**Electric camera aircraft with vertical take-off and fixed-wing cruise**

**Who needs it and why**
- Observation and mapping teams working where there is no runway. A multicopter lacks the reach, and an ordinary aeroplane can't land in a yard.

**Flight**
- Take off and land vertically, with two minutes of vertical flight per sortie.
- 40 km of flight in still air, cruising at 20 m/s or more.
- Bear a 2.5 g pull-up and a 3 g landing on level, firm ground. The camera must not touch the ground.

**Camera**
- Carry our camera block: body 26 x 40 x 30 mm, lens 24 mm across and 20 mm long, 85 g.
- Look 150° to each side of ahead, and from 15° above the horizon to straight down. Keep the picture level in a 25° bank.
- Some customers bring a complete camera unit of their own, up to 1.5 kg.

**Size and mass**
- Take-off mass at most 16 kg with the heaviest camera unit.
- Span at most 3.2 m; length at most 1.8 m with everything turning.
- For transport, no piece longer than 1.6 m.

**Use**
- Two people rig it in 15 minutes with hand keys.
- One action from outside cuts power to every drive.
- It may stand in full sun at 40 °C, and must survive a short shower. Flight in lasting rain isn't required.

**Volume and cost**
- 100 a year.
- Build cost aim: €12,000 each. Tooling must pay back within the first year's hundred.
- Processes and suppliers are open.

The designer's answer:

**What the limits mean as loads**

At 16 kg the aircraft weighs 157 N. A 2.5 g pull-up puts 392 N on the wings, 196 N each. A 3 g landing puts 471 N on the feet. The sum of the pieces is about 13.0 kg, with some 0.4 kg of wiring to come. A 1.5 kg camera unit replacing my 0.5 kg turret brings it to about 14.4 kg. These masses are estimates until one is weighed.

**Separate drives for lift and cruise**

Tilting the lift rotors forward would save a motor. But a good hover propeller has little pitch: 157 mm at 6,200 rpm gives 16 m/s, and cruise needs over 20. Tilting also puts a pivot and a lock in the lift path. I choose four fixed lift rotors and one pusher. The pusher's 305 mm pitch at 8,000 rpm gives 41 m/s. It sits at the tail, which leaves the nose to the camera.

The lift rotors are 483 mm across. At the 13.4 kg that pieces and wiring add up to, their ideal hover power is about 1,120 W; at 56 per cent overall efficiency that is 2,000 W, or 90 A at 22.2 V. Full thrust is 4 x 57 = 228 N, 1.45 times the weight at the mass limit.

A 1.5 kg camera unit shifts the balance forward. Each front motor then has to give about 1.0 N m in the hover, and 1.1 at the mass limit. A motor with a 15 mm stack is rated at 0.9, so I take a 20 mm stack, rated at 1.2.

**Booms that straddle the wing**

The rotors stand 840 mm apart fore and aft. Their discs clear the wing's leading and trailing edges by about 63 mm in plan. Two booms under the wing, 774 mm apart, carry them.

Stiffness sizes the boom. A 40 x 35 mm carbon tube has a bending stiffness of 120 GPa x 52,000 mm⁴ = 6.2 kN m². With 0.65 kg on a 380 mm overhang it bends at about 115 Hz, and the rotors hover at 77 to 90 turns a second, by mass and balance. Full thrust takes them to 103. With a 36 mm bore the boom would come to 105 Hz, right beside that, and a 30 x 26 mm tube to 67 Hz, too near the hover. These sums take the boom's seat as rigid. The nylon saddle and rib give a little, so the frequency on the wing has to be worked out and measured; if it falls among the rotors', the seat or the tube must be stiffer. Milled aluminium clamps hold the motors, because plastic would creep under the screws beside a warm controller.

**A wing that comes off at the root**

A one-piece wing breaks the 1.6 m transport limit, so each wing slides onto a carbon joiner, 22 x 18 x 780 mm. At the joint, 196 N acting 561 mm out gives 110 N m. Over a section modulus of 577 mm³ that is 190 MPa, moderate for wrapped carbon, which bears some 500 MPa. Further out, two 8 x 1.5 mm carbon strips on a plywood web take over. At the joiner's end, 62 N m over about 28 mm of depth stresses them to about 185 MPa; pultruded strip takes some 1,000 MPa.

The booms also twist the wing. One rear rotor at 57 N, 478 mm behind the joiner, gives 27 N m. A tube wound at 45 degrees takes most of this to the root. There an 8 mm pin, 110 mm behind the joiner, holds it with 248 N. The pin's slot is long fore and aft, so it sets only the wing's angle and doesn't fight the joiner.

**Skins that the price allows**

Hand-laid carbon skins would be lighter. There are 16 skins, shells and hatches per aircraft, 1,600 a year, and the hours would consume the cost aim. Injection tools for skins over a metre long wouldn't pay back in a hundred aircraft. I form ASA sheet in female tools, so the outside is the exact face, and rout the openings. The wing skins are 1.2 mm and the fuselage 1.6 mm.

Thin ASA in the sun would wrinkle, so the wing is filled with rigid PMI foam good for 130 °C. The fuselage's frames and the light ribs are laser-cut plywood. Fairings, root ribs, boom ribs and hatch seats are sintered PA12: their shapes are awkward, their numbers small, and they need no tools.

**Battery forward, electronics behind**

The pusher's mass at the tail asks for the 2.9 kg battery in the nose. It lies on a plywood floor under its own hatch, strapped between two stops. The estimated balance point is station 504 (mm behind the nose), 16 mm ahead of the rotors' centre.

Behind the wing joiner, an aluminium tray carries the power board, autopilot and radio. It spreads the heat of the radio and the cruise controller. A 40 mm fan on the rear frame draws air through both bays.

**Two legs and a fin**

One bow of 7075 sheet, 5 mm thick, makes both front legs. A ventral fin is the third foot and guards the pusher. The legs take about 77 per cent of the landing, 182 N each, or 80 per cent and 189 N with a 1.5 kg camera unit. At the upper bend, 189 N x 145 mm over 92 mm³ gives about 300 MPa, below the alloy's yield of about 470 MPa.

The camera hangs 46 mm above the ground. In the 3 g landing the bow lets it sink about 22 mm. A 4 mm bow would sink about 43 mm, which leaves next to nothing.

**Three axes round the camera**

A two-axis mount can't level the picture in a bank, so pan, roll and tilt each get a hollow-shaft motor. The leads twist through the shafts. Hard stops at ±172° of pan, and at 40° up and 115° down in tilt, protect them without slip rings. The camera block fits an 84 mm ball. The turret's top plate stands on four silicone dampers, on a cover flush in the belly that comes off by four screws. A customer's own unit uses the same seat.

**Control surfaces**

All five are sawn from one hollow ABS profile, 32 mm deep, on aramid hinges. Cruise pressure at 22 m/s over a whole aileron gives about 296 Pa x 0.019 m² x 16 mm = 0.09 N m. The servo holds 0.40 N m at the hinge continuously. An elevator needs 0.06 N m and has 0.22.

**Power and leads**

Motors, controllers, servos, autopilot, battery and carbon tubes are bought. The battery's plus lead passes a 200 A fuse and a plug on the roof; pulling that plug cuts every drive. Wing leads join through a connector that mates as the wing slides home, and a second one joins each boom. The tail leads are plugged by hand.

**Building and servicing it**

Frames, floor and gear block are bonded into the lower shells, then the roof closes over them. The tray goes in later through its hatch, tilted, and comes out the same way. Each wing is built in its lower skin. In the field the wings and tailplane halves slide on, with one lock screw each. The battery follows, and the arming plug goes in last.

**Check against the brief**

- Vertical flight: thrust met at 228 N against 157 N, and for the front pair, with the heaviest camera unit, at 114 N against 87 N. With a 1.5 kg camera unit the front drives need about 1.0 N m, and 1.1 at the mass limit, under their 1.2 rating. Two minutes is to be tested.
- 40 km at 20 m/s: to be tested. Assuming a glide ratio of 8 and 60 per cent drive efficiency, the heavy aircraft uses about 18 of its 25 Ah at 22 m/s, two minutes of hover included.
- 2.5 g and 3 g: to be tested. The joiner, the spar's strips and the bow hold by the sums above; the glued joints, plywood and nylon in the load path are not proved.
- Camera clear of the ground: met by calculation for my turret, with over 20 mm left at 3 g. A customer's unit must be checked for its own depth.
- Our camera block: met; it fits the ball. Its corners reach 33 mm from the centre, inside a shell of 40 mm inner radius, and the lens ends 2 mm short of the window.
- Camera travel: met, with pan ±172°, tilt 40° up to 115° down and roll ±30°. Roll has no hard stop; its controller limits it. In a bank, looking sideways, the tilt range shifts by the bank's angle. At 25° that takes 40° up (15 + 25) and 115° down (90 + 25); stops at 20° and 100° would fall short by 20° and 15°. The wider range twists the leads more.
- Clear view to 150° each side: missed in part. Beyond about 130° of pan the legs cover some of the picture, and at 15° up the front pods do to the sides. In a 25° bank the pod on the low side hides the horizon too, and higher booms would only move that blind spot up. Is turning the aircraft acceptable instead of folding legs and higher booms, which add weight and cost?
- Camera unit of 1.5 kg: to be tested. At 3 g it puts 44 N on the seat's four screws, which is little, but it moves the balance point about 30 mm forward, which the front drives bear by the sum above.
- Mass: 14.4 kg by estimate, which leaves 1.6 kg for the contactor, glue and paint; not shown until these are added and one is weighed. ASA costs weight against laminate.
- Span 2.8 m and length 1.56 m over the turning rotors: met.
- Longest piece: met, the fuselage at 1.41 m.
- Rigging in 15 minutes: to be tested.
- Power cut from outside: missed while the rotors turn. The roof plug cuts every drive, but a hand reaches it between turning discs only 291 mm apart (774 - 483). A main contactor that a broken lead can't open in flight must cut the drives instead, by a switch at a wing tip. Its type, weight and place have still to be worked out, and with them a larger wing connector, as all nine contacts are in use.
- Sun: to be tested.
- Shower: to be tested. Hatches have gaskets and the belly has drains, but the wing joints and turret are unsealed. Each wing connector still needs a gasket, and the turret's neck a drip edge.
- Cost and tooling payback: not costed. Part and tool prices must be gathered and set against the €12,000 and the first hundred. Formed skins, bought tubes and tool-free nylon parts serve them.

One weak spot remains: the pusher's tip clears the ground by 45 mm and touches at 19° nose up. A badly pitched landing can break it. This stays open: the rear foot must reach further aft, or the autopilot must limit the pitch at touchdown.

You won't find the contactor in the model below. It must be in, and the question about the view answered, before we release it.

design.py (build123d, millimetres) builds the pieces and their assembly, and ends with product, the parts list, where each made piece names the folder of its shop programs. Its other words: bodies: what moves as one, the first standing still; joins: how the copies of a body hold; joints: a tree, each at 0 in the pose drawn; stops: copies that meet at the end of a range; loops: pins that close a linkage; cables: drawn only; order: each copy with the way it comes from, and how far; show: about six seconds of the product at work; yearly: how many are made in a year; spec: the ratings, loads, sizes and flows of such a product; drives: what moves each axis; tools: tool points with their payload; balances: it walks, flies, swims or balances. Part 1 of 5:

FILE: design.py
"""Electric fixed-wing VTOL camera aircraft: four lift rotors on two booms, a tail pusher and a three-axis gimbal.

x runs along the span to the right, y forward and z up from the feet. A station is a distance behind the nose, so y = -station.
"""
import math
from bisect import bisect
from functools import cache
from itertools import accumulate
from typing import NamedTuple

from build123d import *


class Panel(NamedTuple):
    """A straight tapered surface. Each pair holds at the root and at the tip."""
    root: float
    tip: float
    lead: tuple  # station of the leading edge
    trail: tuple  # station of the trailing edge
    up: tuple  # height of the crest above the chord
    down: tuple  # depth below it
    cut: float = 0  # where the control surface's cut-out begins

    def at(self, pair, x):
        return pair[0] + (pair[1] - pair[0]) * (x - self.root) / (self.tip - self.root)

    @property
    def sweep(self):
        """Of the hinge line, in degrees."""
        return math.degrees(math.atan((self.trail[0] - self.trail[1]) / (self.tip - self.root)))


class Servo(NamedTuple):
    length: float
    thick: float
    height: float
    way: int  # 1: the case lies ahead of the output, -1: behind it
    frame: float  # depth of its frame


class Motor(NamedTuple):
    can: float
    height: float  # from the base to the top of the bell
    stator: float
    stack: float
    circle: float  # of the four mounting holes
    thread: float
    crown: float  # chamfer of the bell


RIGHT, LEFT = UPPER, LOWER = 1, -1
SIDES = (RIGHT, LEFT)
GAP = 0.15  # glue line behind a skin; play a side in a sintered or laser-cut hole
SEAM = 0.08  # half the glue line between two skins
FIT = 0.1  # play in a drilled hole; glue line under a fairing
LEAD_IN = 0.5  # chamfer on what enters a hole
M3_HOLE, M3_HEAD = 3.4, 6
PRINT_WALL = 1.4
PLY, RIB_PLY = 4, 3

# Fuselage: station, half width, depth below and height above the thrust line, fullness of the section
AXIS_Z = 210
HULL = ((0, 0, 0, 0, 2.2), (10, 28, 20, 20, 2.2), (40, 50, 35.5, 39, 2.2), (80, 67.5, 47.5, 56, 2.3), (120, 78, 57, 69, 2.4), (170, 86, 66, 82, 2.5),
        (240, 92, 75, 95, 2.6), (340, 96, 80, 105, 2.6), (440, 97, 80, 108, 2.6), (550, 95, 77, 105, 2.6), (630, 89, 72, 98, 2.5), (700, 79, 65, 87, 2.4),
        (790, 63, 55, 70, 2.3), (900, 50, 45, 53, 2.2), (1000, 42, 39.5, 42.5, 2.1), (1100, 37.5, 37, 37.5, 2), (1308, 35, 35, 35, 2))
HULL_WALL = 1.6
HULL_GAP = 0.18  # glue line on the shells' free side
DRAFT = 1.5  # of the shells, from their parting
JOINT, TAIL_END = 790, 1308
LAP = 15  # of the joint ring, each way
BATTERY_HATCH, AVIONICS_HATCH = (115, 372, 266), (483, 705, 291)  # front and rear station, height of the sill
HATCH_GAP, HATCH_SCREW = 0.4, 13  # round a hatch; from its rear edge to the thumb screw
SEAT_LAP, SEAT_LIP, GASKET = 5, (6, 4.5), (2, 1.5)  # a hatch's seat under the roof; its lip at the ends and, along the skin, at the sides; the gasket free and squeezed
DRAINS, DRAIN_D, LIMBER_D = (325, 385), 4, 8  # at the belly's low points; notch in the frames' keels
FORMERS = (140, 250, 330)  # under the battery floor; the last carries the gear block
CONE_FRAME = 1000
FRAME_BAND = 16
LONGERON_W, LONGERON_T, HOOP_FRONT = 6, 10, 4  # the longerons and the nose hoop back the shells' seam
LONGERON, CONE_LONGERON = (60, JOINT - LAP - 1), (JOINT + LAP + 1, 1285)
DECK_Z, FLOOR_FRONT = 188, 132  # top of the battery floor and the tray
TAB_X, TAB_W = 30, 16  # tabs of the formers
TRAY_W, TRAY_T, BRACKET_X, BRACKET_HOLE, TRAY_LEADS = 118, 2, (52, 20), 16, (52, 674)  # the front and the rear screws lie under the hatch
TRAY_TILT = 35  # at which the tray passes the hatch
FAN, FAN_HOLES, FAN_Z = (40, 10), 32, 248  # draws the bays' air through the rear frame to the outlets
FAN_NUT = (4, 7, 0.8)  # barrel, flange and its thickness
BULKHEAD_HOLES = ((0, 215, 18), (-48, 204, 14))  # for the tail's leads and the pusher's phases: x, z, diameter
VENT = (6, 26)  # cooling slots
INLETS = [(x, 88) for x in (-30, -19, 19, 30)]
OUTLETS = [(x, 850) for x in (-16, -5.5, 5.5, 16)]
MESH, MESH_LAP = 0.4, 4  # keeps the rain out of the slots
PANEL_AT, PANEL_SIZE, PANEL_Z = 415, (70, 62), 324  # service panel on the roof
ARMING_AT, KEY_AT, AERIAL_AT, KEY_FLATS = (0, -13), (-15, 12), (17, 12), 10.8  # on the service panel
POWER_SOCKET, POWER_PINS, BATTERY_PLUG_Z = (40, 18, 22), (10, 19), 278  # body; diameter and pitch of the contacts
POWER_KEY, POWER_HOLES, POWER_TERMINAL, BACKING_T = 4, 51, (10, 8), 6  # bevel that keys the plug; pitch of the screws; terminal on the socket's back
GNSS_AT, GNSS_D, GNSS_LIFT = 745, 50, 3
PITOT_AT, PITOT_D = 62, 5
STUB_AT, STUB_D = 215, 8  # aerial under the belly
RANGER_AT, RANGER_D = 430, 22  # rangefinder in the belly
BREATHER_AT, BREATHER_HEAD, BREATHER_D = (-44, 409), (9, 2.5), 5  # vent plug in the belly: x and station; head; stem
LEAD_HOLE = 8  # for a signal plug

# Battery and avionics
BATTERY, BATTERY_FRONT, BATTERY_PAD = (92, 207, 68), 144, 2
BATTERY_PLAY, BATTERY_BUFFER = 3.5, (36, 16, 5)  # room to the rear stop, and the foam that takes it up
FUSE, FUSE_AT, FUSE_AXIS = (22, 64, 22), 245, 13  # holder on the battery, and the height of its leads
STRAPS, STRAP_W, STRAP_T = (190, 305), 25, 1.2
BOARD, BOARD_R, BOARD_AT, BOARD_HOLES, BOARD_LIFT = (116, 88, 2), 3, 542, (106, 78), 6
BOARD_PLUGS = {"plus": (-12, 35), "minus": (24, 35), "rear left": (-50, 1.5), "front left": (-28, 1.5), "cruise": (-6, 1.5), "front right": (28, 1.5), "rear right": (50, 1.5),
               "autopilot": (-29, -39), "servos": (4, -39), "fan": (19, -39), "radio": (29, -39), "gimbal": (39, -39)}  # from the board's middle
XT90 = 11  # between its poles
TERMINAL, LUG = (13, 13.5), (12.5, 2, 26, 8.5)  # M6 terminal on the board: side, height; its cable lug: width, thickness, reach, barrel
TERMINAL_PINS = (2.54, 1.1, 1.6)  # four by four: pitch, side, hole
AUTOPILOT, AUTOPILOT_AT, AUTOPILOT_PAD = (46, 84, 17), (0, 640), 3
RADIO, RADIO_AT = (30, 56, 12), (41, 628)
RECEIVER, RECEIVER_AT = (20, 34, 8), (-42, 614)
AIRSPEED, AIRSPEED_AT = (18, 22, 10), (-42, 650)
STABILISER, STABILISER_BACK = (18, 36, 8), 19  # on the gimbal plate, behind the pan axis
CRUISE_ESC, CRUISE_ESC_AT, CRUISE_ESC_HOLES = (34, 74, 13), 664, 66
LIFT_ESC, LIFT_ESC_HOLES = (26, 44, 8), 36

LEG_AT, LEG_RAKE, LEG_W, TOE_W, LEG_T = 346, 54, 22, 18, 5
LEG_Z, LEG_BEND_X, LEG_ANGLE, LEG_R, TOE_X = 127, 64, 48, 32, 202  # this temper bends cold at six thicknesses
LEG_BOLT_X, LEG_ROWS, LEG_HOLE, LEG_FLANGE = 32, (343, 363), 5.5, (84, 36)  # two rows of M5, in a flange that reaches aft
LEG_BREAK = 0.3  # of the cut edges, which hands meet and cracks start from
GEAR_HALF, GEAR_TOP, SOLE_L, SOLE_T = 54, 146, 14, 3
SHOE, SHOE_AT = (70, 14), 1220  # under the ventral fin

SKIN = 1.2
CREST, EDGE, WEDGE, WEDGE_ANGLE = 0.3, 0.6, 41, 5.5  # aerofoil: crest at this share of the chord; half thickness, length and half angle of its straight tail
WING_Z, TAIL_Z = 266, 226
WING = Panel(119, 1345, (388, 466), (645, 602), (24, 11), (14, 7), 742)
TAIL = Panel(58, 460, (1174, 1190), (1304, 1266), (8.5, 5.2), (8.5, 5.2), 82)
FIN = Panel(48, 260, (1130, 1182), (1303, 1274), (10, 6), (10, 6), 62)  # spans up from the thrust line
VENTRAL = Panel(24, AXIS_Z - SOLE_T, (1114, 1183), (1304, 1254), (7.2, 5.2), (7.2, 5.2))  # spans down from it
WING_JOINT, TAIL_JOINT, JOINT_GAP, CUFF_NOSE = 108, 52, 0.3, 6
PLUG = 9  # by which root ribs and tips enter the skins
RIB_GAP, NOSE_BEAD, CREST_PLAY = 0.19, 0.6, 0.25  # glue line round a rib, and more of it at the nose and the crest
# Tips: distance out, rise, roll, set-back of the leading edge, reach of the trailing edge, share of the thickness
WING_TIP = ((0, 0, 0, 0, 0, 1), (13, 1, 8, 1.5, 0, 0.97), (26, 4.5, 22, 5, 1, 0.88), (37, 10.5, 36, 11, 3, 0.75), (46, 18, 48, 21, 6, 0.6), (53, 27, 56, 40, 10, 0.42))
TAIL_TIP = ((0, 0, 0, 0, 0, 1), (5, 0, 0, 1.5, 0, 0.94), (10, 0, 0, 6, 0, 0.74), (13, 0, 0, 14, 0, 0.45))
JOINER_AT, JOINER_Z, JOINER = 462, 4, (22, 18, 780)
JOINER_PLAY, JOINER_BUFFER = 2, 3  # room at each end, and the foam that takes it up
SLEEVE_D, SLEEVE_END = 24, 398
TORQUE_D = 26  # the wing's sleeve, wound at 45 degrees: it takes the boom's pitching moment to the root rib, 540 N m2 beside the skins' 210
SPAR, CAP = (481, 515), (8, 1.5)  # station at root and tip; carbon strip
WING_RIB = WING.cut - 1.6  # closes the aileron's cut-out
CORE_PLAY, CORE_NOSE, CORE_FLOOR = 0.3, 4, -3.5  # round a foam core; from the leading edge to its flat nose, which the seam's glue fills; floor of its channels
CORE_JOINT = 1040  # outboard of the aileron's servo
CHANNEL, GROOVE, SERVO_LEAD = (502, 539), 8, (505, 11)  # stations of the power leads' channel; width of the servo lead's; where that lead passes the boom rib
NOSE_STRIP = 8  # from the leading edge: it backs the seam of the tail's and the fin's skins
TAIL_RIBS, FIN_RIBS = (TAIL.cut - 1.6, 204, 290), (FIN.cut - 1.6, 170)
LOCK_AT, LOCK_X, LOCK = 422, 99.5, (16, 14, 10)  # tongue of the wing lock
LOCK_PLAY = 0.6  # of a tongue in its slot
PIN_AT, PIN_Z, PIN_D, PIN_L, PIN_CHAMFER, PIN_SLOT = 572, 2, 8, 32, 1, (10.4, 8.3)  # the slot sets the incidence, and leaves the joiner to set the station
DSUB_AT, DSUB_Z, DSUB_DEEP = 520, 3.5, 7
DSUB_HOLES, DSUB_FLANGE, DSUB_SHELL, DSUB_REAR, DSUB_CONTACTS = 47, (53, 12.5), (39, 8.4), (41.3, 10.7), (7.5, 14)  # D-sub shell size B, 9W4, IEC 60807
DSUB_CUT, DSUB_MATED, DSUB_BACK, DSUB_HOOD = (43, 12), 8.3, 4, 8  # panel cut-out; between the backs of two mated flanges; rear shell, straight and right-angled
DSUB_FRAME = 58  # the root rib is solid round its plug, and carries the pin's load past the cut-out
TAIL_ROD_AT, TAIL_ROD = 1200, (6, 600)
TAIL_LOCK_AT, TAIL_LOCK_X, TAIL_LOCK, TAIL_LEAD_AT = 1236, 44.5, (13, 10, 6), 1218
FIN_SPAR, FIN_SPAR_Z, FIN_LEAD_AT = (8, 6, 290), 100, 1225
TAIL_FRAME = TAIL_ROD_AT - TAIL_ROD[0] / 2 - PLY
FIN_SPAR_AT = TAIL_FRAME - FIN_SPAR[0] / 2
FRAMES = (BATTERY_HATCH[1], JOINER_AT + SLEEVE_D / 2, AVIONICS_HATCH[1])

FLAP, HINGE_GAP, BEVEL, FLAP_WALL, FLAP_ENDS = 32, 0.5, 30, 1, (3, 2)
STRIP, HINGE_SPAR, HINGE_SPAR_AT = (16, 0.5), (6, 4.9), 4  # aramid hinge; strip that closes the cut-out, and its middle ahead of the hinge
WING_SERVO, TAIL_SERVO = Servo(30, 10, 32, 1, 10), Servo(24, 8, 24, -1, 7.8)
AILERON_BAY, ELEVATOR_BAY, RUDDER_BAY = 916, 165, 120
SERVO_AHEAD, SERVO_END, SERVO_NOSE, SERVO_LUG, SERVO_PLAY, COVER_T, FRAME_RIM = 40, 6, 3.5, 6, 0.25, 1, 1.2
ARM, HORN, ARM_T, HORN_PEG, HORN_HOLE, BALL_W, LINK_L, PUSHROD = 14, 17, 2.5, 12, 3.1, 5, 15, 24

# Booms and drives
BOOM_X, BOOM_Z, BOOM_D, BOOM_WALL = 387, 231, 40, 2.5  # carbon, 120 GPa: with its pods it bends at 110 Hz and over, and the rotors reach 103 at full thrust
ROTOR_AT, BOOM_PAST = (100, 940), 24
BOOM_BOLTS, BOOM_LEAD_AT, BOOM_SLOT, BUSH = (440, 560), 522, (39, 13), (10, 13, 1.5)
SADDLE, SADDLE_HALF, SADDLE_FOOT = (410, 626), 18, 12
BOOM_RIB_W, BOOM_SEAT, PEDESTAL = 22, -9, (14, 54)  # the bushes meet the posts at this height under the chord, where the boom's plug stands too
POST_D, POST_FLANGE_T, BOOM_POST, GEAR_POST = 10, 2, (14, 14.5), (16, 21)  # tapped M5: flange and length of each kind
COLLAR_WALL, BOOM_GROMMET = 1.1, 6  # line the holes for the leads
MOUNT, MOUNT_LEG, MOUNT_PLATE, MOUNT_SPLIT, MOUNT_R = (57, 44, 25), 8, 3, 0.5, 4
CLAMP_HOLES, BOWL_SCREW_X, COWL_SCREW_X, MOUNT_PIN = (48.5, 36), 20, 35.5, (3, 8)
MOUNT_PIN_SEAT = 2.97  # reamed
POD = ((0, 0, 0, 0, 2.4), (10, 27, 26, 23, 2.6), (28, 38.5, 38.5, 34.5, 3), (52, 42.5, 41, 36, 3), (74, 38.5, 38.5, 34.5, 3), (92, 29.5, 30, 27.5, 2.5),
       (112, 23.5, 24, 23.5, 2.1), (132, 21.5, 21.5, 21.5, 2))  # as the fuselage's rows, from the pod's tip
POD_AXIS, POD_WALL = 52, 1.3
LIFT, CRUISE = Motor(60, 43, 52, 20, 25, 3, 1.5), Motor(62, 48, 53, 20, 30, 4, 7)
MOTOR_BASE, MOTOR_SHAFT, MOTOR_BEARING = 6, 8, (16, 5)
ROTOR_D, ROTOR_PITCH, ROTOR_HUB, ROTOR_HOLES, ROTOR_PILOT, ROTOR_CAP = 483, 157, (26, 7), 12, 4, (22, 2)  # 19 x 6.2 inch
ROTOR_POSE = (-50, 78, 44, 13)  # front left, front right, rear left, rear right
PUSHER_D, PUSHER_PITCH, PUSHER_HUB, PUSHER_POSE, ADAPTER, PUSHER_STUD = 330, 305, (24, 14), 23, (24, 17), 36  # 13 x 12 inch: 45 over the floor, which it meets at 19 degrees nose up
FIREWALL_D, FIREWALL_T, SPIGOT_D, SPIGOT_BORE, SPIGOT_L = 72, 5, 60, 52, 17
FIREWALL_FLOOR, FIREWALL_BORE, FIREWALL_HOLE, FIREWALL_EDGES = 4, 14, 4.5, (1.5, 0.8)  # the last: chamfers of the rim and the spigot
FIREWALL_SCREW_AT, FIREWALL_SCREWS, FIREWALL_VENTS = 1298, (30, -30, 150, -150), (40, 10)  # angles from the top; circle and size of the lead holes

# Gimbal, about the centre of its ball
GIMBAL_AT, GIMBAL_Z, TILT_POSE = 93, 88, -25
BALL_R, BALL_WALL, BALL_FLAT, BALL_SPLIT, BALL_FACE, WINDOW = 42, 1.6, 37, 22, 38, (30, 2)
YOKE_IN, YOKE_OUT, YOKE_H, EAR_IN, EAR_OUT = 43.5, 50, 16, 38, 46
PAN_ARM_Z, PAN_ARM_BACK, PAN_ARM_W, PAN_ARM_T, NECK_D, ROLL_CUP_D = 53, 78, 20, 9, 28, 38
GIMBAL_MOTOR, GIMBAL_CIRCLE, GIMBAL_BORE, GIMBAL_WALL = (34, 20), 14, 6, 2
DAMPER, DAMPER_SQUARE, DAMPER_Z = (14, 14), 44, 184  # the gimbal's 0.38 kg swings on them at 19 Hz
GIMBAL_PLATE, PLATE_HOLE = (56, 2), 7
TURRET_COVER, TURRET_WAY, TURRET_SCREWS, TURRET_SEAT_T = (90, 76, 12), (62, 62, 8), (76, 48), 2  # flush in the belly; the opening in its seat
PAN_STOP_R, PAN_TAB, TILT_STOP_R, TILT_GROOVE, TILT_RANGE = 21, (3, 22.5, 6), 15, (2.8, 3.5), (-115, 40)  # hard stops, which guard the leads; the tilt's leave room for a 25 degree bank
TILT_BEARING, AXLE_FLANGE, AXLE_SHOULDER, AXLE_HOLES, AXLE_HOLE = (10, 19, 5), (25, 2), 12.5, 18.5, 2.4  # bearing 6800
CUP, CUP_LEAD_IN = (22, 17, 6.5), 0.3  # holds that bearing in the ball: outside, bore, length
CAMERA, CAMERA_BACK, CAMERA_HOLES, CAP_SCREW_Z = (26, 40, 30), 26, 18, 31
PLATE_Z = DAMPER_Z + DAMPER[1] - GIMBAL_Z

ON = (Align.CENTER, Align.CENTER, Align.MIN)
UNDER = (Align.CENTER, Align.CENTER, Align.MAX)
SLOPE = math.tan(math.radians(WEDGE_ANGLE))
LEAN = math.tan(math.radians(DRAFT))


# ---------------------------------------------------------------- forms

def block(x0, x1, y0, y1, z0, z1):
    return Solid.make_box(abs(x1 - x0), abs(y1 - y0), abs(z1 - z0), Plane((min(x0, x1), min(y0, y1), min(z0, z1))))


def rod(d, a, b):
    """A cylinder from a to b."""
    way = Vector(b) - Vector(a)
    return Solid.make_cylinder(d / 2, way.length, Plane(a, z_dir=way))


def aim(at, way):
    """The place of a fastener whose head looks along way."""
    return Location(Plane(at, z_dir=way))


def spot(place, *at):
    return (place * Pos(*at)).position


def pointing(place, *way):
    return spot(place, *way) - place.position


def grid(w, h):
    return [(x * w / 2, y * h / 2) for y in (1, -1) for x in (1, -1)]


def ring_of(d, count, start=0):
    return [(d / 2 * math.cos(a), d / 2 * math.sin(a)) for a in (math.radians(start + 360 * k / count) for k in range(count))]


def steps(a, b, count):
    return [a + (b - a) * k / count for k in range(count + 1)]


@cache
def fair(rows, k):
    """Column k of the rows as a fair curve of the station. It runs on the station's root, which rounds the nose."""
    t, v = [math.sqrt(r[0]) for r in rows], [r[k] for r in rows]
    h = [b - a for a, b in zip(t, t[1:])]
    rate = [(b - a) / w for a, b, w in zip(v, v[1:], h)]
    slope = [rate[0], *(3 * (g + w) / ((2 * w + g) / p + (w + 2 * g) / q) if p * q > 0 else 0 for p, q, g, w in zip(rate, rate[1:], h, h[1:])), rate[-1]]

    def curve(s):
        u = math.sqrt(max(s, 0))
        if u >= t[-1]:
            return v[-1] + slope[-1] * (u - t[-1])
        i = bisect(t, u) - 1
        f = (u - t[i]) / h[i]
        return (1 + 2 * f) * (1 - f) ** 2 * v[i] + f * (1 - f) ** 2 * h[i] * slope[i] + f * f * (3 - 2 * f) * v[i + 1] + f * f * (f - 1) * h[i] * slope[i + 1]
    return curve


def girth(s, inset=0, rows=HULL):
    """Half width, depth, height and fullness at a station, of the surface that lies inset inside the body."""
    pick = min if inset > 0 else max
    turns = [math.radians(a) for a in range(-88, 89, 2)] if inset else [0]
    return (*(pick(fair(rows, k)(s + inset * math.sin(a)) - inset * math.cos(a) for a in turns) for k in (1, 2, 3)), fair(rows, 4)(s))


def arch(size, side, lean=LEAN, count=16):
    """Points (x, z) of the upper or lower half of a section, from right to left."""
    half, high, n = size[0], size[2 if side > 0 else 1], size[3]
    out = []
    for a in steps(0, math.pi, count):
        r = (abs(math.cos(a)) ** n + abs(math.sin(a)) ** n) ** (-1 / n)
        z = high * r * math.sin(a)
        out.append(((half - lean * z) * r * math.cos(a), side * z))
    return out


def beam(s, z, inset=0):
    """Half width of the fuselage at a station and a height."""
    half, down, up, n = girth(s, inset)
    rise = abs(z - AXIS_Z)
    return (half - LEAN * rise) * (1 - (rise / (up if z > AXIS_Z else down)) ** n) ** (1 / n)


def curve_through(points):
    return Edge.make_spline(points, parameters=list(range(len(points))))


def closed(edges, *corners):
    """A wire of the edges, shut by straight lines through the corners."""
    points = [edges[-1] @ 1, *corners, edges[0] @ 0]
    return Wire([*edges, *(Edge.make_line(a, b) for a, b in zip(points, points[1:]))])


def stations(s0, s1, inset=0, rows=HULL):
    """Where a body's sections lie: evenly round the nose, and closer toward a cut end, which keeps it fair."""
    s0, start = max(s0, inset + 0.2), math.pi / 2 * (s0 < 5)
    fine = [t * t for t in steps(math.sqrt(s0), math.sqrt(s1), 300)]
    run = [0, *accumulate(math.hypot(b - a, 2 * (fair(rows, 1)(b - inset) - fair(rows, 1)(a - inset))) for a, b in zip(fine, fine[1:]))]
    for a in steps(start, math.pi, max(round(run[-1] / (16 if rows is HULL else 5)), 5)):
        length = run[-1] * (math.cos(start) - math.cos(a)) / (math.cos(start) + 1)
        i = min(bisect(run, length), 300) - 1
        yield fine[i] + (fine[i + 1] - fine[i]) * (length - run[i]) / (run[i + 1] - run[i])


@cache
def hull(side, inset, s0, s1, past=False, rows=HULL, rim=0):
    """The upper or lower half of a body between two stations. It stops rim short of the parting, or runs on past it with its draft."""
    z0, lean = (AXIS_Z, LEAN) if rows is HULL else (0, 0)
    wires = []
    for s in stations(s0, s1, inset, rows):
        half, down, up, n = girth(s, inset, rows)
        points = arch((half, down - rim, up - rim, n), side, lean)
        if past:
            x, z = half + lean * abs(points[1][1]), -points[1][1]
            points = [(x, z), *points, (-x, z)]
        wires.append(closed([curve_through([Vector(x, -s, z0 + side * rim + z) for x, z in points])]))
    return Solid.make_loft(wires)


def hoop(size, at=lambda x, z: Vector(x, z)):
    return Wire([curve_through([at(x, z) for x, z in arch(size, side)[::side]]) for side in (UPPER, LOWER)])


def sleeve_of(inset, s0, s1):
    """A short length of the whole fuselage, inset from its outside."""
    return Solid.make_loft([hoop(girth(s, inset), lambda x, z: Vector(x, -s, AXIS_Z + z)) for s in steps(s0, s1, 2)])


def bulkhead(s, inset):
    """The flat outline that fits the fuselage over a frame's thickness, about the thrust line."""
    return Face(hoop(tuple(map(min, girth(s, inset), girth(s + PLY, inset)))))


def shell(side, s0, s1):
    """A half shell, cut back from its parting by the glue line: two skins, shut by flat faces."""
    skins = [hull(side, inset, s0, s1, rim=SEAM).faces().sort_by(SortBy.AREA)[-1] for inset in (0, HULL_WALL)]
    rear, front, left, right = ([face.edges().sort_by(axis)[k] for face in skins] for axis in (Axis.Y, Axis.X) for k in (0, -1))
    ends = lambda edge: edge.vertices().sort_by(Axis.X)
    aft, fore = ([Edge.make_line(a, b) for a, b in zip(*map(ends, pair))] for pair in (rear, front))
    if s0:
        rims = [rear + aft, front + fore, [*left, aft[0], fore[0]], [*right, aft[1], fore[1]]]
    else:
        chords = [Edge.make_line(*ends(edge)) for edge in front]
        rims = [rear + aft, *zip(front, chords), left + right + aft + chords]
    return Solid(Shell([*skins, *(Face(Wire(list(edges))) for edges in rims)]))


def roof(s, side=UPPER):
    """The place on the centreline of the roof or the belly, with z square out of it."""
    z = lambda t: AXIS_Z + side * girth(t)[2 if side > 0 else 1]
    return Location(Plane((0, -s, z(s)), x_dir=(1, 0, 0), z_dir=(0, side * (z(s + 1) - z(s - 1)) / 2, side)))


def wedge(ahead):
    """Half thickness of an aerofoil's straight tail."""
    return EDGE + SLOPE * ahead


def nose(t, top, inset):
    """Height on a four-digit NACA nose; t is the root of the share of the way to the crest. An inset nose is sharper, which keeps a wall even."""
    naca = lambda u: 0.2969 * math.sqrt(u) - 0.126 * u - 0.3516 * u ** 2 + 0.2843 * u ** 3 - 0.1015 * u ** 4
    return top * naca(CREST * t * t) / naca(CREST) - 1.3 * inset * t * (1 - t) ** 2


def foil_sizes(p, x, side, inset):
    """Stations of the leading edge, the crest and the start of the straight tail; then the heights of the last two."""
    lead, trail = p.at(p.lead, x), p.at(p.trail, x)
    return lead + inset, lead + CREST * (trail - lead), trail - WEDGE, p.at(p.up if side > 0 else p.down, x) - inset, wedge(WEDGE) - inset


def height(p, x, s, side, inset=0):
    """z of a panel's upper or lower surface."""
    lead, crest, tail, top, low = foil_sizes(p, x, side, inset)
    if s <= crest:
        return side * nose(math.sqrt(max(s - lead, 0) / (crest - lead)), top, inset)
    f = (s - crest) / (tail - crest)
    return side * (low - SLOPE * (s - tail) if f >= 1 else top + (low - top) * f * f * (3 - 2 * f) - f * f * (f - 1) * SLOPE * (tail - crest))


def surface(p, x, side, inset=0, rim=0, back=0, at=None):
    """Three edges from the leading edge aft. They start rim off the chord, and end back before the trailing edge."""
    at = at or (lambda s, z: Vector(x, -s, z))
    lead, crest, tail, top, low = foil_sizes(p, x, side, inset)
    third, end = (tail - crest) / 3, at(tail + WEDGE - back, side * (wedge(back) - inset))
    return [curve_through([at(lead + (crest - lead) * t * t, side * (rim + nose(t, top - rim, inset))) for t in steps(0, 1, 8)]),
            Edge.make_bezier(at(crest, side * top), at(crest + third, side * top), at(tail - third, side * (low + SLOPE * third)), at(tail, side * low)),
            Edge.make_line(at(tail, side * low), end)]


def foil(p, x, inset=0, back=0, at=None):
    """A whole aerofoil as a closed wire."""
    back = max(back, (inset + 0.5 - EDGE) / SLOPE)
    upper, lower = (surface(p, x, side, inset, 0, back, at) for side in (UPPER, LOWER))
    return Wire([*upper, Edge.make_line(upper[-1] @ 1, lower[-1] @ 1), *lower[::-1]])


def prism(p, x, x0, x1, inset=0, back=0):
    """The aerofoil at x, drawn straight from x0 to x1."""
    return Solid.extrude(Face(foil(p, x, inset, back, lambda s, z: Vector(x0, -s, z))), (x1 - x0, 0, 0))


def grown(p, x, lead=0, trail=0, up=0, down=0):
    """A panel of one section: that at x, made longer and thicker."""
    return p._replace(**{name: (p.at(getattr(p, name), x) + more,) * 2 for name, more in (("lead", -lead), ("trail", trail), ("up", up), ("down", down))})


def inside(p, x):
    """The section at x of what goes between the skins. It leaves room for the glue bead in the nose, and for the wing skins' rough inside."""
    return grown(p, x, -NOSE_BEAD, 0, *[-CREST_PLAY * (p is WING)] * 2)


def flare(p, xs, reach, inset=0, nose_out=0):
    """A root fairing's body: the section at the joint, xs[0], which swells toward the fuselage. The wing's top stays under the hatch's sill."""
    swell = lambda x: ((xs[0] - x) / reach) ** 2
    run = (xs[0] - 2 * bool(inset), *xs[1:-1], xs[-1] - bool(inset))
    return Solid.make_loft([foil(grown(p, xs[0], nose_out + 4 * swell(x), 12 * swell(x) * (p is WING), 1.2 * swell(x) * (p is not WING), 1.2 * swell(x)), x, inset) for x in run])


def skin(p, side):
    """The upper or lower skin of a panel."""
    wires = []
    for x in steps(p.root + GAP, p.tip - GAP, 4):
        outer, inner = surface(p, x, side, 0, SEAM), surface(p, x, side, SKIN, SEAM, (SKIN + SEAM - EDGE) / SLOPE)
        heel = Vector(x, -p.at(p.trail, x), side * SEAM)
        wires.append(Wire([*outer, Edge.make_line(outer[-1] @ 1, heel), Edge.make_line(heel, inner[-1] @ 1), *inner[::-1], Edge.make_line(inner[0] @ 0, outer[0] @ 0)]))
    return Solid.make_loft(wires)


def tip_body(p, rows, inset=0):
    wires = []
    lead, trail = p.lead[1], p.trail[1]
    for out, rise, roll, front, rear, thick in rows:
        def at(s, z, a=math.radians(roll)):
            station = lead + front + (s - lead) * (trail + rear - lead - front) / (trail - lead)
            return Vector(p.tip + (out or inset) - z * thick * math.sin(a), -station, rise + z * thick * math.cos(a))
        wires.append(foil(p, p.tip, inset / thick, at=at))
    return Solid.make_loft(wires)


def on_belly(x, s):
    """On the belly's skin, looking square out of it."""
    def z(x, s):
        low, high = AXIS_Z - girth(s)[1], AXIS_Z
        for _ in range(30):
            middle = (low + high) / 2
            low, high = (middle, high) if beam(s, middle) < abs(x) else (low, middle)
        return low
    return aim((x, -s, z(x, s)), ((z(x + 1, s) - z(x - 1, s)) / 2, (z(x, s - 1) - z(x, s + 1)) / 2, -1))


def hinge_place(p, x, side=RIGHT):
    """On the hinge line, which lies in the top skin: x along it, y forward."""
    return Pos(side * x, FLAP - p.at(p.trail, x), wedge(FLAP)) * Rot(0, 0, side * p.sweep)


def flap_span(p):
    """Middle and length of a panel's control surface."""
    a, b = p.cut + FLAP_ENDS[0], p.tip - FLAP_ENDS[1]
    return (a + b) / 2, round((b - a) / math.cos(math.radians(p.sweep)))


def cut_out(p):
    """Corners of the control surface's cut-out, in plan."""
    hinge = lambda x: FLAP + HINGE_GAP - p.at(p.trail, x)
    return [(p.cut, hinge(p.cut)), (p.cut, -p.trail[0] - 10), (p.tip + 10, -p.trail[0] - 10), (p.tip + 10, hinge(p.tip + 10))]


def frame_extent(servo):
    """x and y from and to of a servo frame, about the servo's arm."""
    near, far = SERVO_END + SERVO_LUG + 1.5, servo.length - SERVO_END + SERVO_LUG + 1.5
    return (-SERVO_NOSE - servo.height - 7, 9), ((-near, far) if servo.way > 0 else (-far, near))


def bay_place(p, servo, x, side=RIGHT):
    """A servo frame's outer face, laid along the lower skin: its origin lies under the servo's axis, in the middle of the bay's span."""
    y0, y1 = frame_extent(servo)[1]
    z0, zm, z1 = (height(p, x, p.at(p.trail, x) - FLAP - SERVO_AHEAD - y, LOWER) for y in (y0, (y0 + y1) / 2, y1))
    rise = (z1 - z0) / (y1 - y0)
    return hinge_place(p, x, side) * Pos(0, SERVO_AHEAD, z0 - rise * y0 + (zm - (z0 + z1) / 2) / 2 - wedge(FLAP)) * Rot(math.degrees(math.atan(rise)), 0, 0)


def bay_window(p, servo, x):
    """Middle, turn, size and corner radius of the window for a servo frame, in plan."""
    (x0, x1), (y0, y1) = frame_extent(servo)
    middle = spot(bay_place(p, servo, x), 0, (y0 + y1) / 2, SKIN / 2)
    return (middle.X, middle.Y), p.sweep, (x1 - x0 + 2 * GAP, y1 - y0 + 2 * GAP), 3 + GAP


def arm_shift(servo):
    """From the middle of a bay to its servo's arm."""
    return -sum(frame_extent(servo)[0]) / 2


SPAR_SPAN = (WING.root + PLUG + 1.5, WING.tip - PLUG - 1.5)
SPAR_SWEEP = math.degrees(math.atan((SPAR[1] - SPAR[0]) / (WING.tip - WING.root)))


@cache
def cap_ends(side):
    """z of a spar cap's inner face at both ends: the cap lies straight, a glue line off the skin."""
    room = lambda x: min(abs(height(WING, x, WING.at(SPAR, x) + k * CAP[0] / 2, side, SKIN + RIB_GAP)) for k in (-1, 0, 1)) - CAP[1]
    ends = [room(x) for x in SPAR_SPAN]
    over = max(z - room(x) for x, z in zip(steps(*SPAR_SPAN, 10), steps(*ends, 10)))
    return [side * (z - over) for z in ends]


def cap_z(x, side):
    a, b = cap_ends(side)
    return a + (b - a) * (x - SPAR_SPAN[0]) / (SPAR_SPAN[1] - SPAR_SPAN[0])


def lap_z(x):
    """Where a rib and the spar web meet in their half lap."""
    return 0.55 * cap_z(x, LOWER) + 0.45 * cap_z(x, UPPER)


# ---------------------------------------------------------------- fuselage

ROOM = HULL_WALL + HULL_GAP
TRAY = (FRAMES[1] + PLY + 0.5, FRAMES[2] - 0.5)
TRAY_HOLES = [(side * x, -s) for x, s in zip(BRACKET_X, (FRAMES[1] + PLY + BRACKET_HOLE, FRAMES[2] - BRACKET_HOLE)) for side in SIDES]
PANEL_WINDOW = (PANEL_SIZE[0] - 14, PANEL_SIZE[1] - 12, 6)
SEAT_IN = HULL_WALL + GASKET[1]  # from the outside to a hatch seat's lip
LEG_HOLES = [(side * LEG_BOLT_X, -s) for side in SIDES for s in LEG_ROWS]
RANGER_HOLE = RANGER_D + 2 * FIT
BREATHER = on_belly(*BREATHER_AT)
# Holes drilled in the shells: mouth, way in, diameter
UPPER_HOLES = [*(((side * beam(s, WING_Z + z), -s, WING_Z + z), (-side, 0, 0), d) for side in SIDES for s, z, d in ((JOINER_AT, JOINER_Z, SLEEVE_D + 2 * FIT), (DSUB_AT - 10, DSUB_Z, 17), (DSUB_AT + 10, DSUB_Z, 17))),
               (tuple(roof(PITOT_AT).position), (0, 0, -1), PITOT_D + FIT), (tuple(roof(GNSS_AT).position), tuple(pointing(roof(GNSS_AT), 0, 0, -1)), LEAD_HOLE)]
LOWER_HOLES = [*(((x, y, LEG_Z), (0, 0, 1), POST_D + 2 * GAP) for x, y in LEG_HOLES), *((tuple(roof(s, LOWER).position), (0, 0, 1), DRAIN_D) for s in DRAINS),
               (tuple(roof(STUB_AT, LOWER).position), tuple(pointing(roof(STUB_AT, LOWER), 0, 0, -1)), STUB_D + FIT),
               (tuple(BREATHER.position), tuple(pointing(BREATHER, 0, 0, -1)), BREATHER_D + FIT)]


def firewall_screw(angle):
    """On the tail cone's skin, at an angle from the top."""
    a, r = math.radians(angle), girth(FIREWALL_SCREW_AT)[0]
    for _ in range(20):
        r += (beam(FIREWALL_SCREW_AT, AXIS_Z + r * math.cos(a)) - r * abs(math.sin(a))) * abs(math.sin(a)) / 2
    return aim((r * math.sin(a), -FIREWALL_SCREW_AT, AXIS_Z + r * math.cos(a)), (math.sin(a), 0, math.cos(a)))


def cone_holes(side):
    screws = [(tuple(p.position), tuple(pointing(p, 0, 0, -1)), 3.4) for p in (firewall_screw(a) for a in FIREWALL_SCREWS if side * math.cos(math.radians(a)) > 0)]
    upright = [((0, -s, roof(s, side).position.Z), (0, 0, -side), d) for s, d in ((FIN_SPAR_AT, FIN_SPAR[0] + FIT), (FIN_LEAD_AT, LEAD_HOLE))]
    across = [((way * beam(s, TAIL_Z), -s, TAIL_Z), (-way, 0, 0), d) for way in SIDES for s, d in ((TAIL_ROD_AT, TAIL_ROD[0] + FIT), (TAIL_LEAD_AT, LEAD_HOLE))]
    return screws + (upright + across if side > 0 else upright[:1])


def hole_depth(d):
    return 10 + d / 2


def drilled(holes):
    return [rod(d, Vector(at) - Vector(way) * hole_depth(d), Vector(at) + Vector(way) * hole_depth(d)) for at, way, d in holes]


def make_upper_shell():
    with BuildPart() as part:
        add(shell(UPPER, 0, JOINT - GAP))
        for front, rear, sill in (BATTERY_HATCH, AVIONICS_HATCH):
            add(block(-120, 120, -front, -rear, sill, sill + 100), mode=Mode.SUBTRACT)
        with BuildSketch(Plane.XY.offset(AXIS_Z + 20)):
            with Locations((0, -PANEL_AT)):
                RectangleRounded(*PANEL_WINDOW)
            with Locations(*[(x, -s) for x, s in INLETS]):
                SlotOverall(VENT[1], VENT[0], 90)
        extrude(amount=120, mode=Mode.SUBTRACT)
        add(drilled(UPPER_HOLES), mode=Mode.SUBTRACT)
    return part.part


def make_lower_shell():
    with BuildPart() as part:
        add(shell(LOWER, 0, JOINT - GAP))
        with BuildSketch(Plane.XY.offset(AXIS_Z)):
            with Locations((0, -GIMBAL_AT)):
                RectangleRounded(*TURRET_COVER)
            with Locations((0, -RANGER_AT)):
                Circle(RANGER_HOLE / 2)
        extrude(amount=-100, mode=Mode.SUBTRACT)
        add(drilled(LOWER_HOLES), mode=Mode.SUBTRACT)
    return part.part


def make_upper_cone():
    with BuildPart() as part:
        add(shell(UPPER, JOINT + GAP, TAIL_END - GAP))
        with BuildSketch(Plane.XY.offset(AXIS_Z + 20)):
            with Locations(*[(x, -s) for x, s in OUTLETS]):
                SlotOverall(VENT[1], VENT[0], 90)
        extrude(amount=80, mode=Mode.SUBTRACT)
        add(drilled(cone_holes(UPPER)), mode=Mode.SUBTRACT)
    return part.part


def make_lower_cone():
    with BuildPart() as part:
        add(shell(LOWER, JOINT + GAP, TAIL_END - GAP))
        add(drilled(cone_holes(LOWER)), mode=Mode.SUBTRACT)
    return part.part


def hatch_screw(hatch):
    return roof(hatch[1] - HATCH_SCREW) * Pos(0, 0, 0.03)


def hatch_holes(hatch):
    return [(tuple(hatch_screw(hatch).position), tuple(pointing(hatch_screw(hatch), 0, 0, -1)), 4.5)]


def make_hatch(hatch):
    front, rear, sill = hatch
    with BuildPart() as part:
        add(shell(UPPER, front + HATCH_GAP, rear - HATCH_GAP))
        split(bisect_by=Plane.XY.offset(sill + SEAM), keep=Keep.TOP)
        add(drilled(hatch_holes(hatch)), mode=Mode.SUBTRACT)
    return part.part


def make_battery_hatch():
    return make_hatch(BATTERY_HATCH)


def make_avionics_hatch():
    return make_hatch(AVIONICS_HATCH)


def waterline(s0, s1, z, inset):
    """The fuselage's plan at a height, between two stations, as an upright prism."""
    edge = [Vector(beam(s, z, inset), -s, AXIS_Z) for s in steps(s0, s1, 16)]
    right, left = curve_through(edge), curve_through([Vector(-p.X, p.Y, p.Z) for p in edge[::-1]])
    return Solid.extrude(Face(closed([right, Edge.make_line(right @ 1, left @ 0), left])), (0, 0, 120))


def hatch_way(hatch):
    """The opening that a hatch's seat leaves. Its sides stand square to the skin, so that the lips end bluntly."""
    front, rear, sill = hatch
    wires = []
    for s in steps(front + SEAT_LIP[0], rear - SEAT_LIP[0], 16):
        foot, above = (Vector(beam(s, z, SEAT_IN), -s, z) for z in (sill, sill + 1))
        along = (above - foot).normalized()
        inner, outer = (foot + along * SEAT_LIP[1] + Vector(along.Z, 0, -along.X) * k * SEAT_LAP for k in (-1, 1))
        right = [inner, outer, Vector(outer.X, -s, AXIS_Z + 120)]
        wires.append(Wire.make_polygon([*right, *(Vector(-p.X, p.Y, p.Z) for p in right[::-1])]))
    return Solid.make_loft(wires)


def roof_over(hatch, inset):
    return hull(UPPER, inset, hatch[0] - 20, hatch[1] + 15)


def make_hatch_seat(hatch):
    """Bonded under the roof, round the opening; its lip lies lower, and carries the gasket. Below the lap it ends in a square edge, one wall high."""
    front, rear, sill = hatch
    with BuildPart() as part:
        add(block(-120, 120, SEAT_LAP - FIT - front, FIT - rear, sill - SEAT_LAP - PRINT_WALL, sill + 100))
        add(waterline(front - 2 * SEAT_LAP, rear + SEAT_LAP, sill - SEAT_LAP, ROOM), mode=Mode.INTERSECT)
        add(roof_over(hatch, ROOM), mode=Mode.INTERSECT)
        add(block(-121, 121, -front, -rear, sill, sill + 101).cut(roof_over(hatch, SEAT_IN)), mode=Mode.SUBTRACT)
        add(roof_over(hatch, SEAT_IN + PRINT_WALL), mode=Mode.SUBTRACT)
        add(hatch_way(hatch), mode=Mode.SUBTRACT)
    return part.part


def make_battery_hatch_seat():
    return make_hatch_seat(BATTERY_HATCH)


def make_avionics_hatch_seat():
    return make_hatch_seat(AVIONICS_HATCH)


def make_hatch_gasket(hatch):
    """Foam tape on the seat's lip, at its free thickness: the hatch squeezes it by a quarter."""
    front, rear, sill = hatch
    with BuildPart() as part:
        add(block(-120, 120, -front - HATCH_GAP, HATCH_GAP - rear, sill + HATCH_GAP, sill + 100))
        add(roof_over(hatch, SEAT_IN - GASKET[0]), mode=Mode.INTERSECT)
        add(roof_over(hatch, SEAT_IN), mode=Mode.SUBTRACT)
        add(hatch_way(hatch), mode=Mode.SUBTRACT)
    return part.part


def under_seat(hatch, s0, s1):
    """The room that a hatch's seat takes between two stations, with a glue line."""
    return block(-30, 30, -s0, -s1, AXIS_Z + 20, AXIS_Z + 120).cut(roof_over(hatch, SEAT_IN + PRINT_WALL + FIT))


def make_tongue(hatch):
    """Bonded under a hatch's front edge; it reaches round the lip, and hooks under the seat."""
    front = hatch[0]
    with BuildPart() as part:
        with BuildSketch(Plane(roof(front) * Rot(0, 0, 90) * Rot(90, 0, 0))):
            Polygon((4, -8), (4, -4), (2.5, -4), (0, -5.4), (-9, -7.4), (-9, 0), (-25, 0), (-25, -4), (-11, -10.5), align=None)
        extrude(amount=12, both=True)
        add(roof_over(hatch, ROOM), mode=Mode.INTERSECT)
        add(under_seat(hatch, front - 10, front + SEAT_LIP[0]), mode=Mode.SUBTRACT)
    return part.part


def make_battery_hatch_tongue():
    return make_tongue(BATTERY_HATCH)


def make_avionics_hatch_tongue():
    return make_tongue(AVIONICS_HATCH)


def make_mesh(slots):
    """Lies under the roof, behind a row of cooling slots."""
    wide, s = max(x for x, _ in slots), slots[0][1]
    with BuildPart() as part:
        with BuildSketch(Plane((0, -s, AXIS_Z + 15))):
            RectangleRounded(2 * (wide + MESH_LAP) + VENT[0], VENT[1] + 2 * MESH_LAP, 4)
        extrude(amount=90)
        add(hull(UPPER, ROOM, s - 28, s + 28), mode=Mode.INTERSECT)
        add(hull(UPPER, ROOM + MESH, s - 30, s + 30), mode=Mode.SUBTRACT)
    return part.part


def make_lug(hatch):
    """Bonded to the frame behind a hatch; it takes the thumb screw."""
    rear, place = hatch[1], hatch_screw(hatch)
    with BuildPart() as part:
        with BuildSketch(Plane(place).offset(-14)):
            with Locations((0, -8)):
                RectangleRounded(24, 30, 6)
        extrude(amount=14)
        add(hull(UPPER, ROOM, rear - 35, rear + 5), mode=Mode.INTERSECT)
        add([block(-20, 20, -rear, -rear - 30, AXIS_Z, AXIS_Z + 120), under_seat(hatch, rear - SEAT_LIP[0] - 0.5, rear + 1)], mode=Mode.SUBTRACT)
        with Locations(place):
            Cylinder(2.5, 10.5, align=UNDER, mode=Mode.SUBTRACT)  # for an M4 insert
            Cylinder(2.2, 20, align=UNDER, mode=Mode.SUBTRACT)
    return part.part


def make_battery_hatch_lug():
    return make_lug(BATTERY_HATCH)


def make_avionics_hatch_lug():
    return make_lug(AVIONICS_HATCH)


def longeron_edge(s):
    return min(beam(s, AXIS_Z + side * LONGERON_T / 2, ROOM) for side in (UPPER, LOWER))


def keel(s):
    """The middle of a frame's limber notch, which lets water run to the drains."""
    return 0, -girth(s, ROOM)[1]


def make_frame(s, bars=(), band=FRAME_BAND):
    """A ring frame, flat about the thrust line, notched for the longerons. bars: heights from and to of its cross members; without a band it is a full bulkhead."""
    notch = min(longeron_edge(s), longeron_edge(s + PLY)) - LONGERON_W - 0.05
    with BuildSketch() as windows:
        if band:
            add(bulkhead(s, ROOM + band))
        for z0, z1 in bars:
            with Locations((0, (z0 + z1) / 2 - AXIS_Z)):
                Rectangle(300, z1 - z0, mode=Mode.SUBTRACT)
        with Locations((notch + 15, 0), (-notch - 15, 0)):
            Rectangle(30, LONGERON_T + 2 * GAP)
        with Locations(keel(s)):
            Circle(LIMBER_D / 2)
    with BuildPart() as part:
        with BuildSketch():
            add(bulkhead(s, ROOM))
            add(windows.sketch, mode=Mode.SUBTRACT)
        extrude(amount=PLY)
    return part.part


DECK_BAR = (DECK_Z - PLY - 16, DECK_Z + 2)


def make_front_frame():
    blank = make_frame(FRAMES[0], [DECK_BAR, (BATTERY_PLUG_Z - 15, BATTERY_PLUG_Z + 50)])
    with BuildPart() as part:
        add(blank)
        with BuildSketch():
            with Locations((0, BATTERY_PLUG_Z - AXIS_Z)):
                RectangleRounded(POWER_SOCKET[0] + 2 * GAP, POWER_SOCKET[1] + 2 * GAP, 3)  # for the battery's socket
                with GridLocations(POWER_HOLES, 0, 2, 1):
                    Circle(M3_HOLE / 2)
        extrude(amount=PLY, mode=Mode.SUBTRACT)
    return part.part


def make_socket_backing():
    """Bonded behind the front frame; it takes the screws of the battery's socket."""
    with BuildPart() as part:
        with BuildSketch():
            RectangleRounded(POWER_SOCKET[0] + 6, POWER_SOCKET[1] + 6, 4)
            SlotOverall(POWER_HOLES + 10, 10)
            RectangleRounded(POWER_SOCKET[0] + 0.6, POWER_SOCKET[1] + 0.6, 3, mode=Mode.SUBTRACT)
            with GridLocations(POWER_HOLES, 0, 2, 1):
                Circle(2, mode=Mode.SUBTRACT)  # for M3 inserts
        extrude(amount=-BACKING_T)
    return part.part


def make_main_frame():
    return make_frame(FRAMES[1], [DECK_BAR, (WING_Z + JOINER_Z - 14, WING_Z + JOINER_Z + 14)])


def make_rear_frame():
    """A full bulkhead, so that the fan on it draws fresh air through the bays."""
    blank = make_frame(FRAMES[2], band=0)
    with BuildPart() as part:
        add(blank)
        with BuildSketch():
            with Locations((0, FAN_Z - AXIS_Z)):
                Circle(FAN[0] / 2 - 1.5)
                with GridLocations(FAN_HOLES, FAN_HOLES, 2, 2):
                    Circle(FAN_NUT[0] / 2 + GAP)
            for x, z, d in BULKHEAD_HOLES:
                with Locations((x, z - AXIS_Z)):
                    Circle(d / 2)
        extrude(amount=PLY, mode=Mode.SUBTRACT)
    return part.part


def make_cone_frame():
    return make_frame(CONE_FRAME, band=14)


def make_tail_frame():
    return make_frame(TAIL_FRAME, [(TAIL_Z - 5, TAIL_Z + 30)], band=14)


def make_former(s):
    """Under the battery floor, with two tabs into it."""
    top = DECK_Z - PLY - AXIS_Z
    with BuildPart() as part:
        with BuildSketch():
            add(bulkhead(s, ROOM))
            with Locations((0, top)):
                Rectangle(300, 200, align=(Align.CENTER, Align.MIN), mode=Mode.SUBTRACT)
            with Locations((TAB_X, top), (-TAB_X, top)):
                Rectangle(TAB_W, 2 * PLY - 0.4)
            with Locations((0, top - 14)):
                SlotOverall(50, 12, mode=Mode.SUBTRACT)  # for leads and air
            with Locations(keel(s)):
                Circle(LIMBER_D / 2, mode=Mode.SUBTRACT)
        extrude(amount=PLY)
    return part.part


def make_nose_former():
    return make_former(FORMERS[0])

def make_bay_former():
    return make_former(FORMERS[1])


def make_gear_former():
    return make_former(FORMERS[2])


def make_stringer(s0, s1):
    """Lies across the shells' parting and laps both."""
    along = steps(s0, s1, 36)
    outer, inner = (curve_through([Vector(longeron_edge(s) - less, -s) for s in run]) for less, run in ((0, along), (LONGERON_W, along[::-1])))
    with BuildPart() as part:
        extrude(Face(closed([outer, Edge.make_line(outer @ 1, inner @ 0), inner])), LONGERON_T / 2, both=True)
    return part.part


def make_nose_hoop():
    """Carries the longerons on round the nose."""
    end = LONGERON[0] - 1
    half = [(longeron_edge(t * t), -t * t) for t in steps(math.sqrt(HOOP_FRONT), math.sqrt(end), 16)]
    inner = [(longeron_edge(t * t) - LONGERON_W, -min(t * t + LONGERON_W * (1 - t * t / end), end)) for t in steps(math.sqrt(HOOP_FRONT), math.sqrt(end), 16)]
    with BuildPart() as part:
        with BuildSketch():
            with BuildLine():
                for points in (half, inner):
                    Spline(points)
                    Spline([(-x, y) for x, y in points])
                    Line(points[0], (-points[0][0], points[0][1]))
                for k in SIDES:
                    Line((k * half[-1][0], half[-1][1]), (k * inner[-1][0], inner[-1][1]))
            make_face()
        extrude(amount=LONGERON_T / 2, both=True)
    return part.part


def make_longeron():
    return make_stringer(*LONGERON)


def make_cone_longeron():
    return make_stringer(*CONE_LONGERON)


STRAP_X = BATTERY[0] / 2 + STRAP_T / 2
DAMPERS = [(x, y - GIMBAL_AT) for x, y in grid(DAMPER_SQUARE, DAMPER_SQUARE)]


def make_battery_floor():
    edge = [(beam(s, DECK_Z - PLY, ROOM), -s) for s in steps(FLOOR_FRONT, FRAMES[0], 20)]
    with BuildPart() as part:
        with BuildSketch():
            with BuildLine():
                Spline(edge)
                Spline([(-x, y) for x, y in edge])
                for x, y in (edge[0], edge[-1]):
                    Line((x, y), (-x, y))
            make_face()
            with Locations(*[(x * TAB_X, -s - PLY / 2) for s in FORMERS for x in SIDES]):
                Rectangle(TAB_W + 2 * GAP, PLY + 2 * GAP, mode=Mode.SUBTRACT)
            with Locations(*[(x * STRAP_X, -s) for s in STRAPS for x in SIDES]):
                SlotOverall(STRAP_W + 5, 4, 90, mode=Mode.SUBTRACT)
            with Locations(*[(0, -s) for s in STRAPS]):
                RectangleRounded(36, 76, 12, mode=Mode.SUBTRACT)  # lightening
            with Locations(*[(x * 66, -STRAPS[1]) for x in SIDES]):
                SlotOverall(90, 16, 90, mode=Mode.SUBTRACT)
        extrude(amount=PLY)
    return part.part


def make_battery_stop():
    with BuildPart() as part:
        with BuildSketch(Plane.YZ):
            Polygon((0, 0), (12, 0), (12, 3), (3, 20), (0, 20), align=None)
        extrude(amount=20, both=True)
        with Locations((-10, 3, 3), (10, 3, 3)):
            Box(14, 12, 20, align=(Align.CENTER, Align.MIN, Align.MIN), mode=Mode.SUBTRACT)
    return part.part


def make_battery_pad():
    with BuildPart() as part:
        with BuildSketch():
            RectangleRounded(16, BATTERY[1] - 10, 3)
        extrude(amount=BATTERY_PAD)
    return part.part


def make_battery_buffer():
    """On the rear stop: it presses the battery against the front one."""
    with BuildPart() as part:
        with BuildSketch():
            RectangleRounded(*BATTERY_BUFFER[:2], 2)
        extrude(amount=BATTERY_BUFFER[2])
    return part.part


def make_tray():
    """Aluminium: it is the heat sink of the radio and of the cruise controller."""
    with BuildPart() as part:
        with BuildSketch():
            with Locations((0, -sum(TRAY) / 2)):
                RectangleRounded(TRAY_W, TRAY[1] - TRAY[0], 8)
            with Locations(*TRAY_HOLES, *[(x, y - BOARD_AT) for x, y in grid(*BOARD_HOLES)], *[(x * CRUISE_ESC_HOLES / 2, -CRUISE_ESC_AT) for x in SIDES]):
                Circle(1.7, mode=Mode.SUBTRACT)
            with Locations((0, -BOARD_AT)):
                RectangleRounded(BOARD[0] - 30, BOARD[1] - 24, 10, mode=Mode.SUBTRACT)  # air to the board
            with Locations(*[(x * TRAY_W / 2, -TRAY_LEADS[1]) for x in SIDES]):
                SlotOverall(2 * (TRAY_W / 2 - TRAY_LEADS[0] + 9), 18, mode=Mode.SUBTRACT)  # for leads
        extrude(amount=TRAY_T)
    return part.part


def make_tray_bracket():
    with BuildPart() as part:
        with BuildSketch(Plane.YZ):
            Polygon((0, 0), (0, -16), (3, -16), (BRACKET_HOLE + 5, -8), (BRACKET_HOLE + 5, 0), align=None)
        extrude(amount=7, both=True)
        with Locations((0, BRACKET_HOLE)):
            CounterBoreHole(1.7, 2, 6)  # for an M3 insert
    return part.part


def make_autopilot_pad():
    with BuildPart() as part:
        with BuildSketch():
            RectangleRounded(AUTOPILOT[0] - 2, AUTOPILOT[1] - 2, 4)
        extrude(amount=AUTOPILOT_PAD)
    return part.part


def make_joint_ring():
    with BuildPart() as part:
        add(sleeve_of(ROOM, JOINT - LAP, JOINT + LAP))
        add([sleeve_of(ROOM + PRINT_WALL, JOINT - LAP - 1, JOINT - 1), sleeve_of(ROOM + PRINT_WALL, JOINT + 1, JOINT + LAP + 1)], mode=Mode.SUBTRACT)
        add(sleeve_of(ROOM + 10, JOINT - 3, JOINT + 3), mode=Mode.SUBTRACT)
    return part.part


def make_tail_ring():
    with BuildPart() as part:
        add(sleeve_of(ROOM, CONE_LONGERON[1] + 1, TAIL_END))
        with BuildSketch(Plane.XZ.offset(TAIL_END)):
            with Locations((0, AXIS_Z)):
                Circle(SPIGOT_D / 2 + GAP)
        extrude(amount=-30, mode=Mode.SUBTRACT)
        chamfer(part.edges().filter_by(GeomType.CIRCLE).sort_by(Axis.Y)[0], 0.6)
        with Locations(*map(firewall_screw, FIREWALL_SCREWS)):
            Cylinder(1.7, 16, mode=Mode.SUBTRACT)
    return part.part


def make_firewall():
    """A cup along z: the motor sits on z = 0, and the spigot points down."""
    (rim, lead), end = FIREWALL_EDGES, -FIREWALL_T - SPIGOT_L
    with BuildPart() as part:
        with BuildSketch(Plane.XZ):
            Polygon((FIREWALL_BORE / 2, 0), (FIREWALL_D / 2 - rim, 0), (FIREWALL_D / 2, -rim), (FIREWALL_D / 2, -FIREWALL_T), (SPIGOT_D / 2, -FIREWALL_T), (SPIGOT_D / 2, end + lead),
                    (SPIGOT_D / 2 - lead, end), (SPIGOT_BORE / 2, end), (SPIGOT_BORE / 2, -FIREWALL_FLOOR), (FIREWALL_BORE / 2, -FIREWALL_FLOOR), align=None)
        revolve(axis=Axis.Z)
        with PolarLocations(CRUISE.circle / 2, 4, 45):
            Hole(FIREWALL_HOLE / 2, FIREWALL_T)
        with PolarLocations(FIREWALL_VENTS[0] / 2, 4):
            Hole(FIREWALL_VENTS[1] / 2, FIREWALL_T)
        add([rod(3, at, Vector(at) + Vector(way) * 7) for at, way in FIREWALL_TAPS], mode=Mode.SUBTRACT)
    return part.part


FIREWALL_TAPS = [((31 * math.sin(a), 31 * math.cos(a), FIREWALL_SCREW_AT - TAIL_END - FIREWALL_T), (-math.sin(a), -math.cos(a), 0)) for a in map(math.radians, FIREWALL_SCREWS)]


def make_service_panel():
    with BuildPart() as part:
        with BuildSketch(Plane((0, -PANEL_AT, PANEL_Z))):
            RectangleRounded(*PANEL_SIZE, 12)
        extrude(amount=-14)
        fillet(part.edges().group_by(Axis.Z)[-1], 2.5)
        with BuildSketch(Plane((0, -PANEL_AT, PANEL_Z - 2.5))):
            RectangleRounded(PANEL_SIZE[0] - 8, PANEL_SIZE[1] - 8, 8)
        extrude(amount=-14, mode=Mode.SUBTRACT)
        with Locations(*[(k * POWER_HOLES / 2, ARMING_AT[1] - PANEL_AT, PANEL_Z) for k in SIDES]):
            Cylinder(5, 10, align=UNDER)
            Hole(2, 10)  # for M3 inserts
        add(hull(UPPER, -FIT, PANEL_AT - 45, PANEL_AT + 45), mode=Mode.SUBTRACT)
        with BuildSketch(Plane((0, -PANEL_AT, PANEL_Z))):
            with Locations(ARMING_AT):
                RectangleRounded(POWER_SOCKET[0] + 2 * GAP, POWER_SOCKET[1] + 2 * GAP, 3)
            with Locations(AERIAL_AT):
                Circle(3 + GAP)
        extrude(amount=-3, mode=Mode.SUBTRACT)
        with BuildSketch(Plane((KEY_AT[0], KEY_AT[1] - PANEL_AT, PANEL_Z))):
            Circle(6 + GAP)
            Rectangle(KEY_FLATS + 2 * GAP, 14, mode=Mode.INTERSECT)  # the flats keep the switch from turning
        extrude(amount=-3, mode=Mode.SUBTRACT)
    return part.part


def make_satellite_seat():
    with BuildPart() as part:
        with Locations(roof(GNSS_AT) * Pos(0, 0, GNSS_LIFT)):
            Cylinder(GNSS_D / 2, 16, align=UNDER)
            with Locations((0, 0, -PRINT_WALL)):
                Cylinder(GNSS_D / 2 - 2.5, 16, align=UNDER, mode=Mode.SUBTRACT)
            Hole(LEAD_HOLE / 2, 3)
        add(hull(UPPER, -FIT, GNSS_AT - 40, GNSS_AT + 40), mode=Mode.SUBTRACT)
    return part.part


def make_gear_block():
    """Inside the belly, between the gear former and the front frame."""
    front = FORMERS[2] + PLY
    with BuildPart() as part:
        add(block(-GEAR_HALF, GEAR_HALF, -front, -FRAMES[0], LEG_Z, GEAR_TOP))
        add(hull(LOWER, ROOM, front - 10, FRAMES[0] + 10), mode=Mode.INTERSECT)
        with BuildSketch(Plane((0, -(front + FRAMES[0]) / 2, GEAR_TOP))):
            RectangleRounded(2 * LEG_BOLT_X - GEAR_POST[0] - 8, FRAMES[0] - front - 10, 3)
        extrude(amount=-9.5, mode=Mode.SUBTRACT)
        with Locations(*[(x, y, GEAR_TOP) for x, y in LEG_HOLES]):
            Hole(POST_D / 2 + GAP, 30)
    return part.part


def make_post(flange, length):
    """A flanged nut that reaches through the plastics: its foot, on z = length, bears on the metal that the screw holds."""
    with BuildPart() as part:
        Cylinder(POST_D / 2, length, align=ON)
        chamfer(part.edges().group_by(Axis.Z)[-1], LEAD_IN)
        Cylinder(flange / 2, POST_FLANGE_T, align=ON)
        Cylinder(2.5, length, align=ON, mode=Mode.SUBTRACT)  # M5
    return part.part


def make_gear_post():
    return make_post(*GEAR_POST)
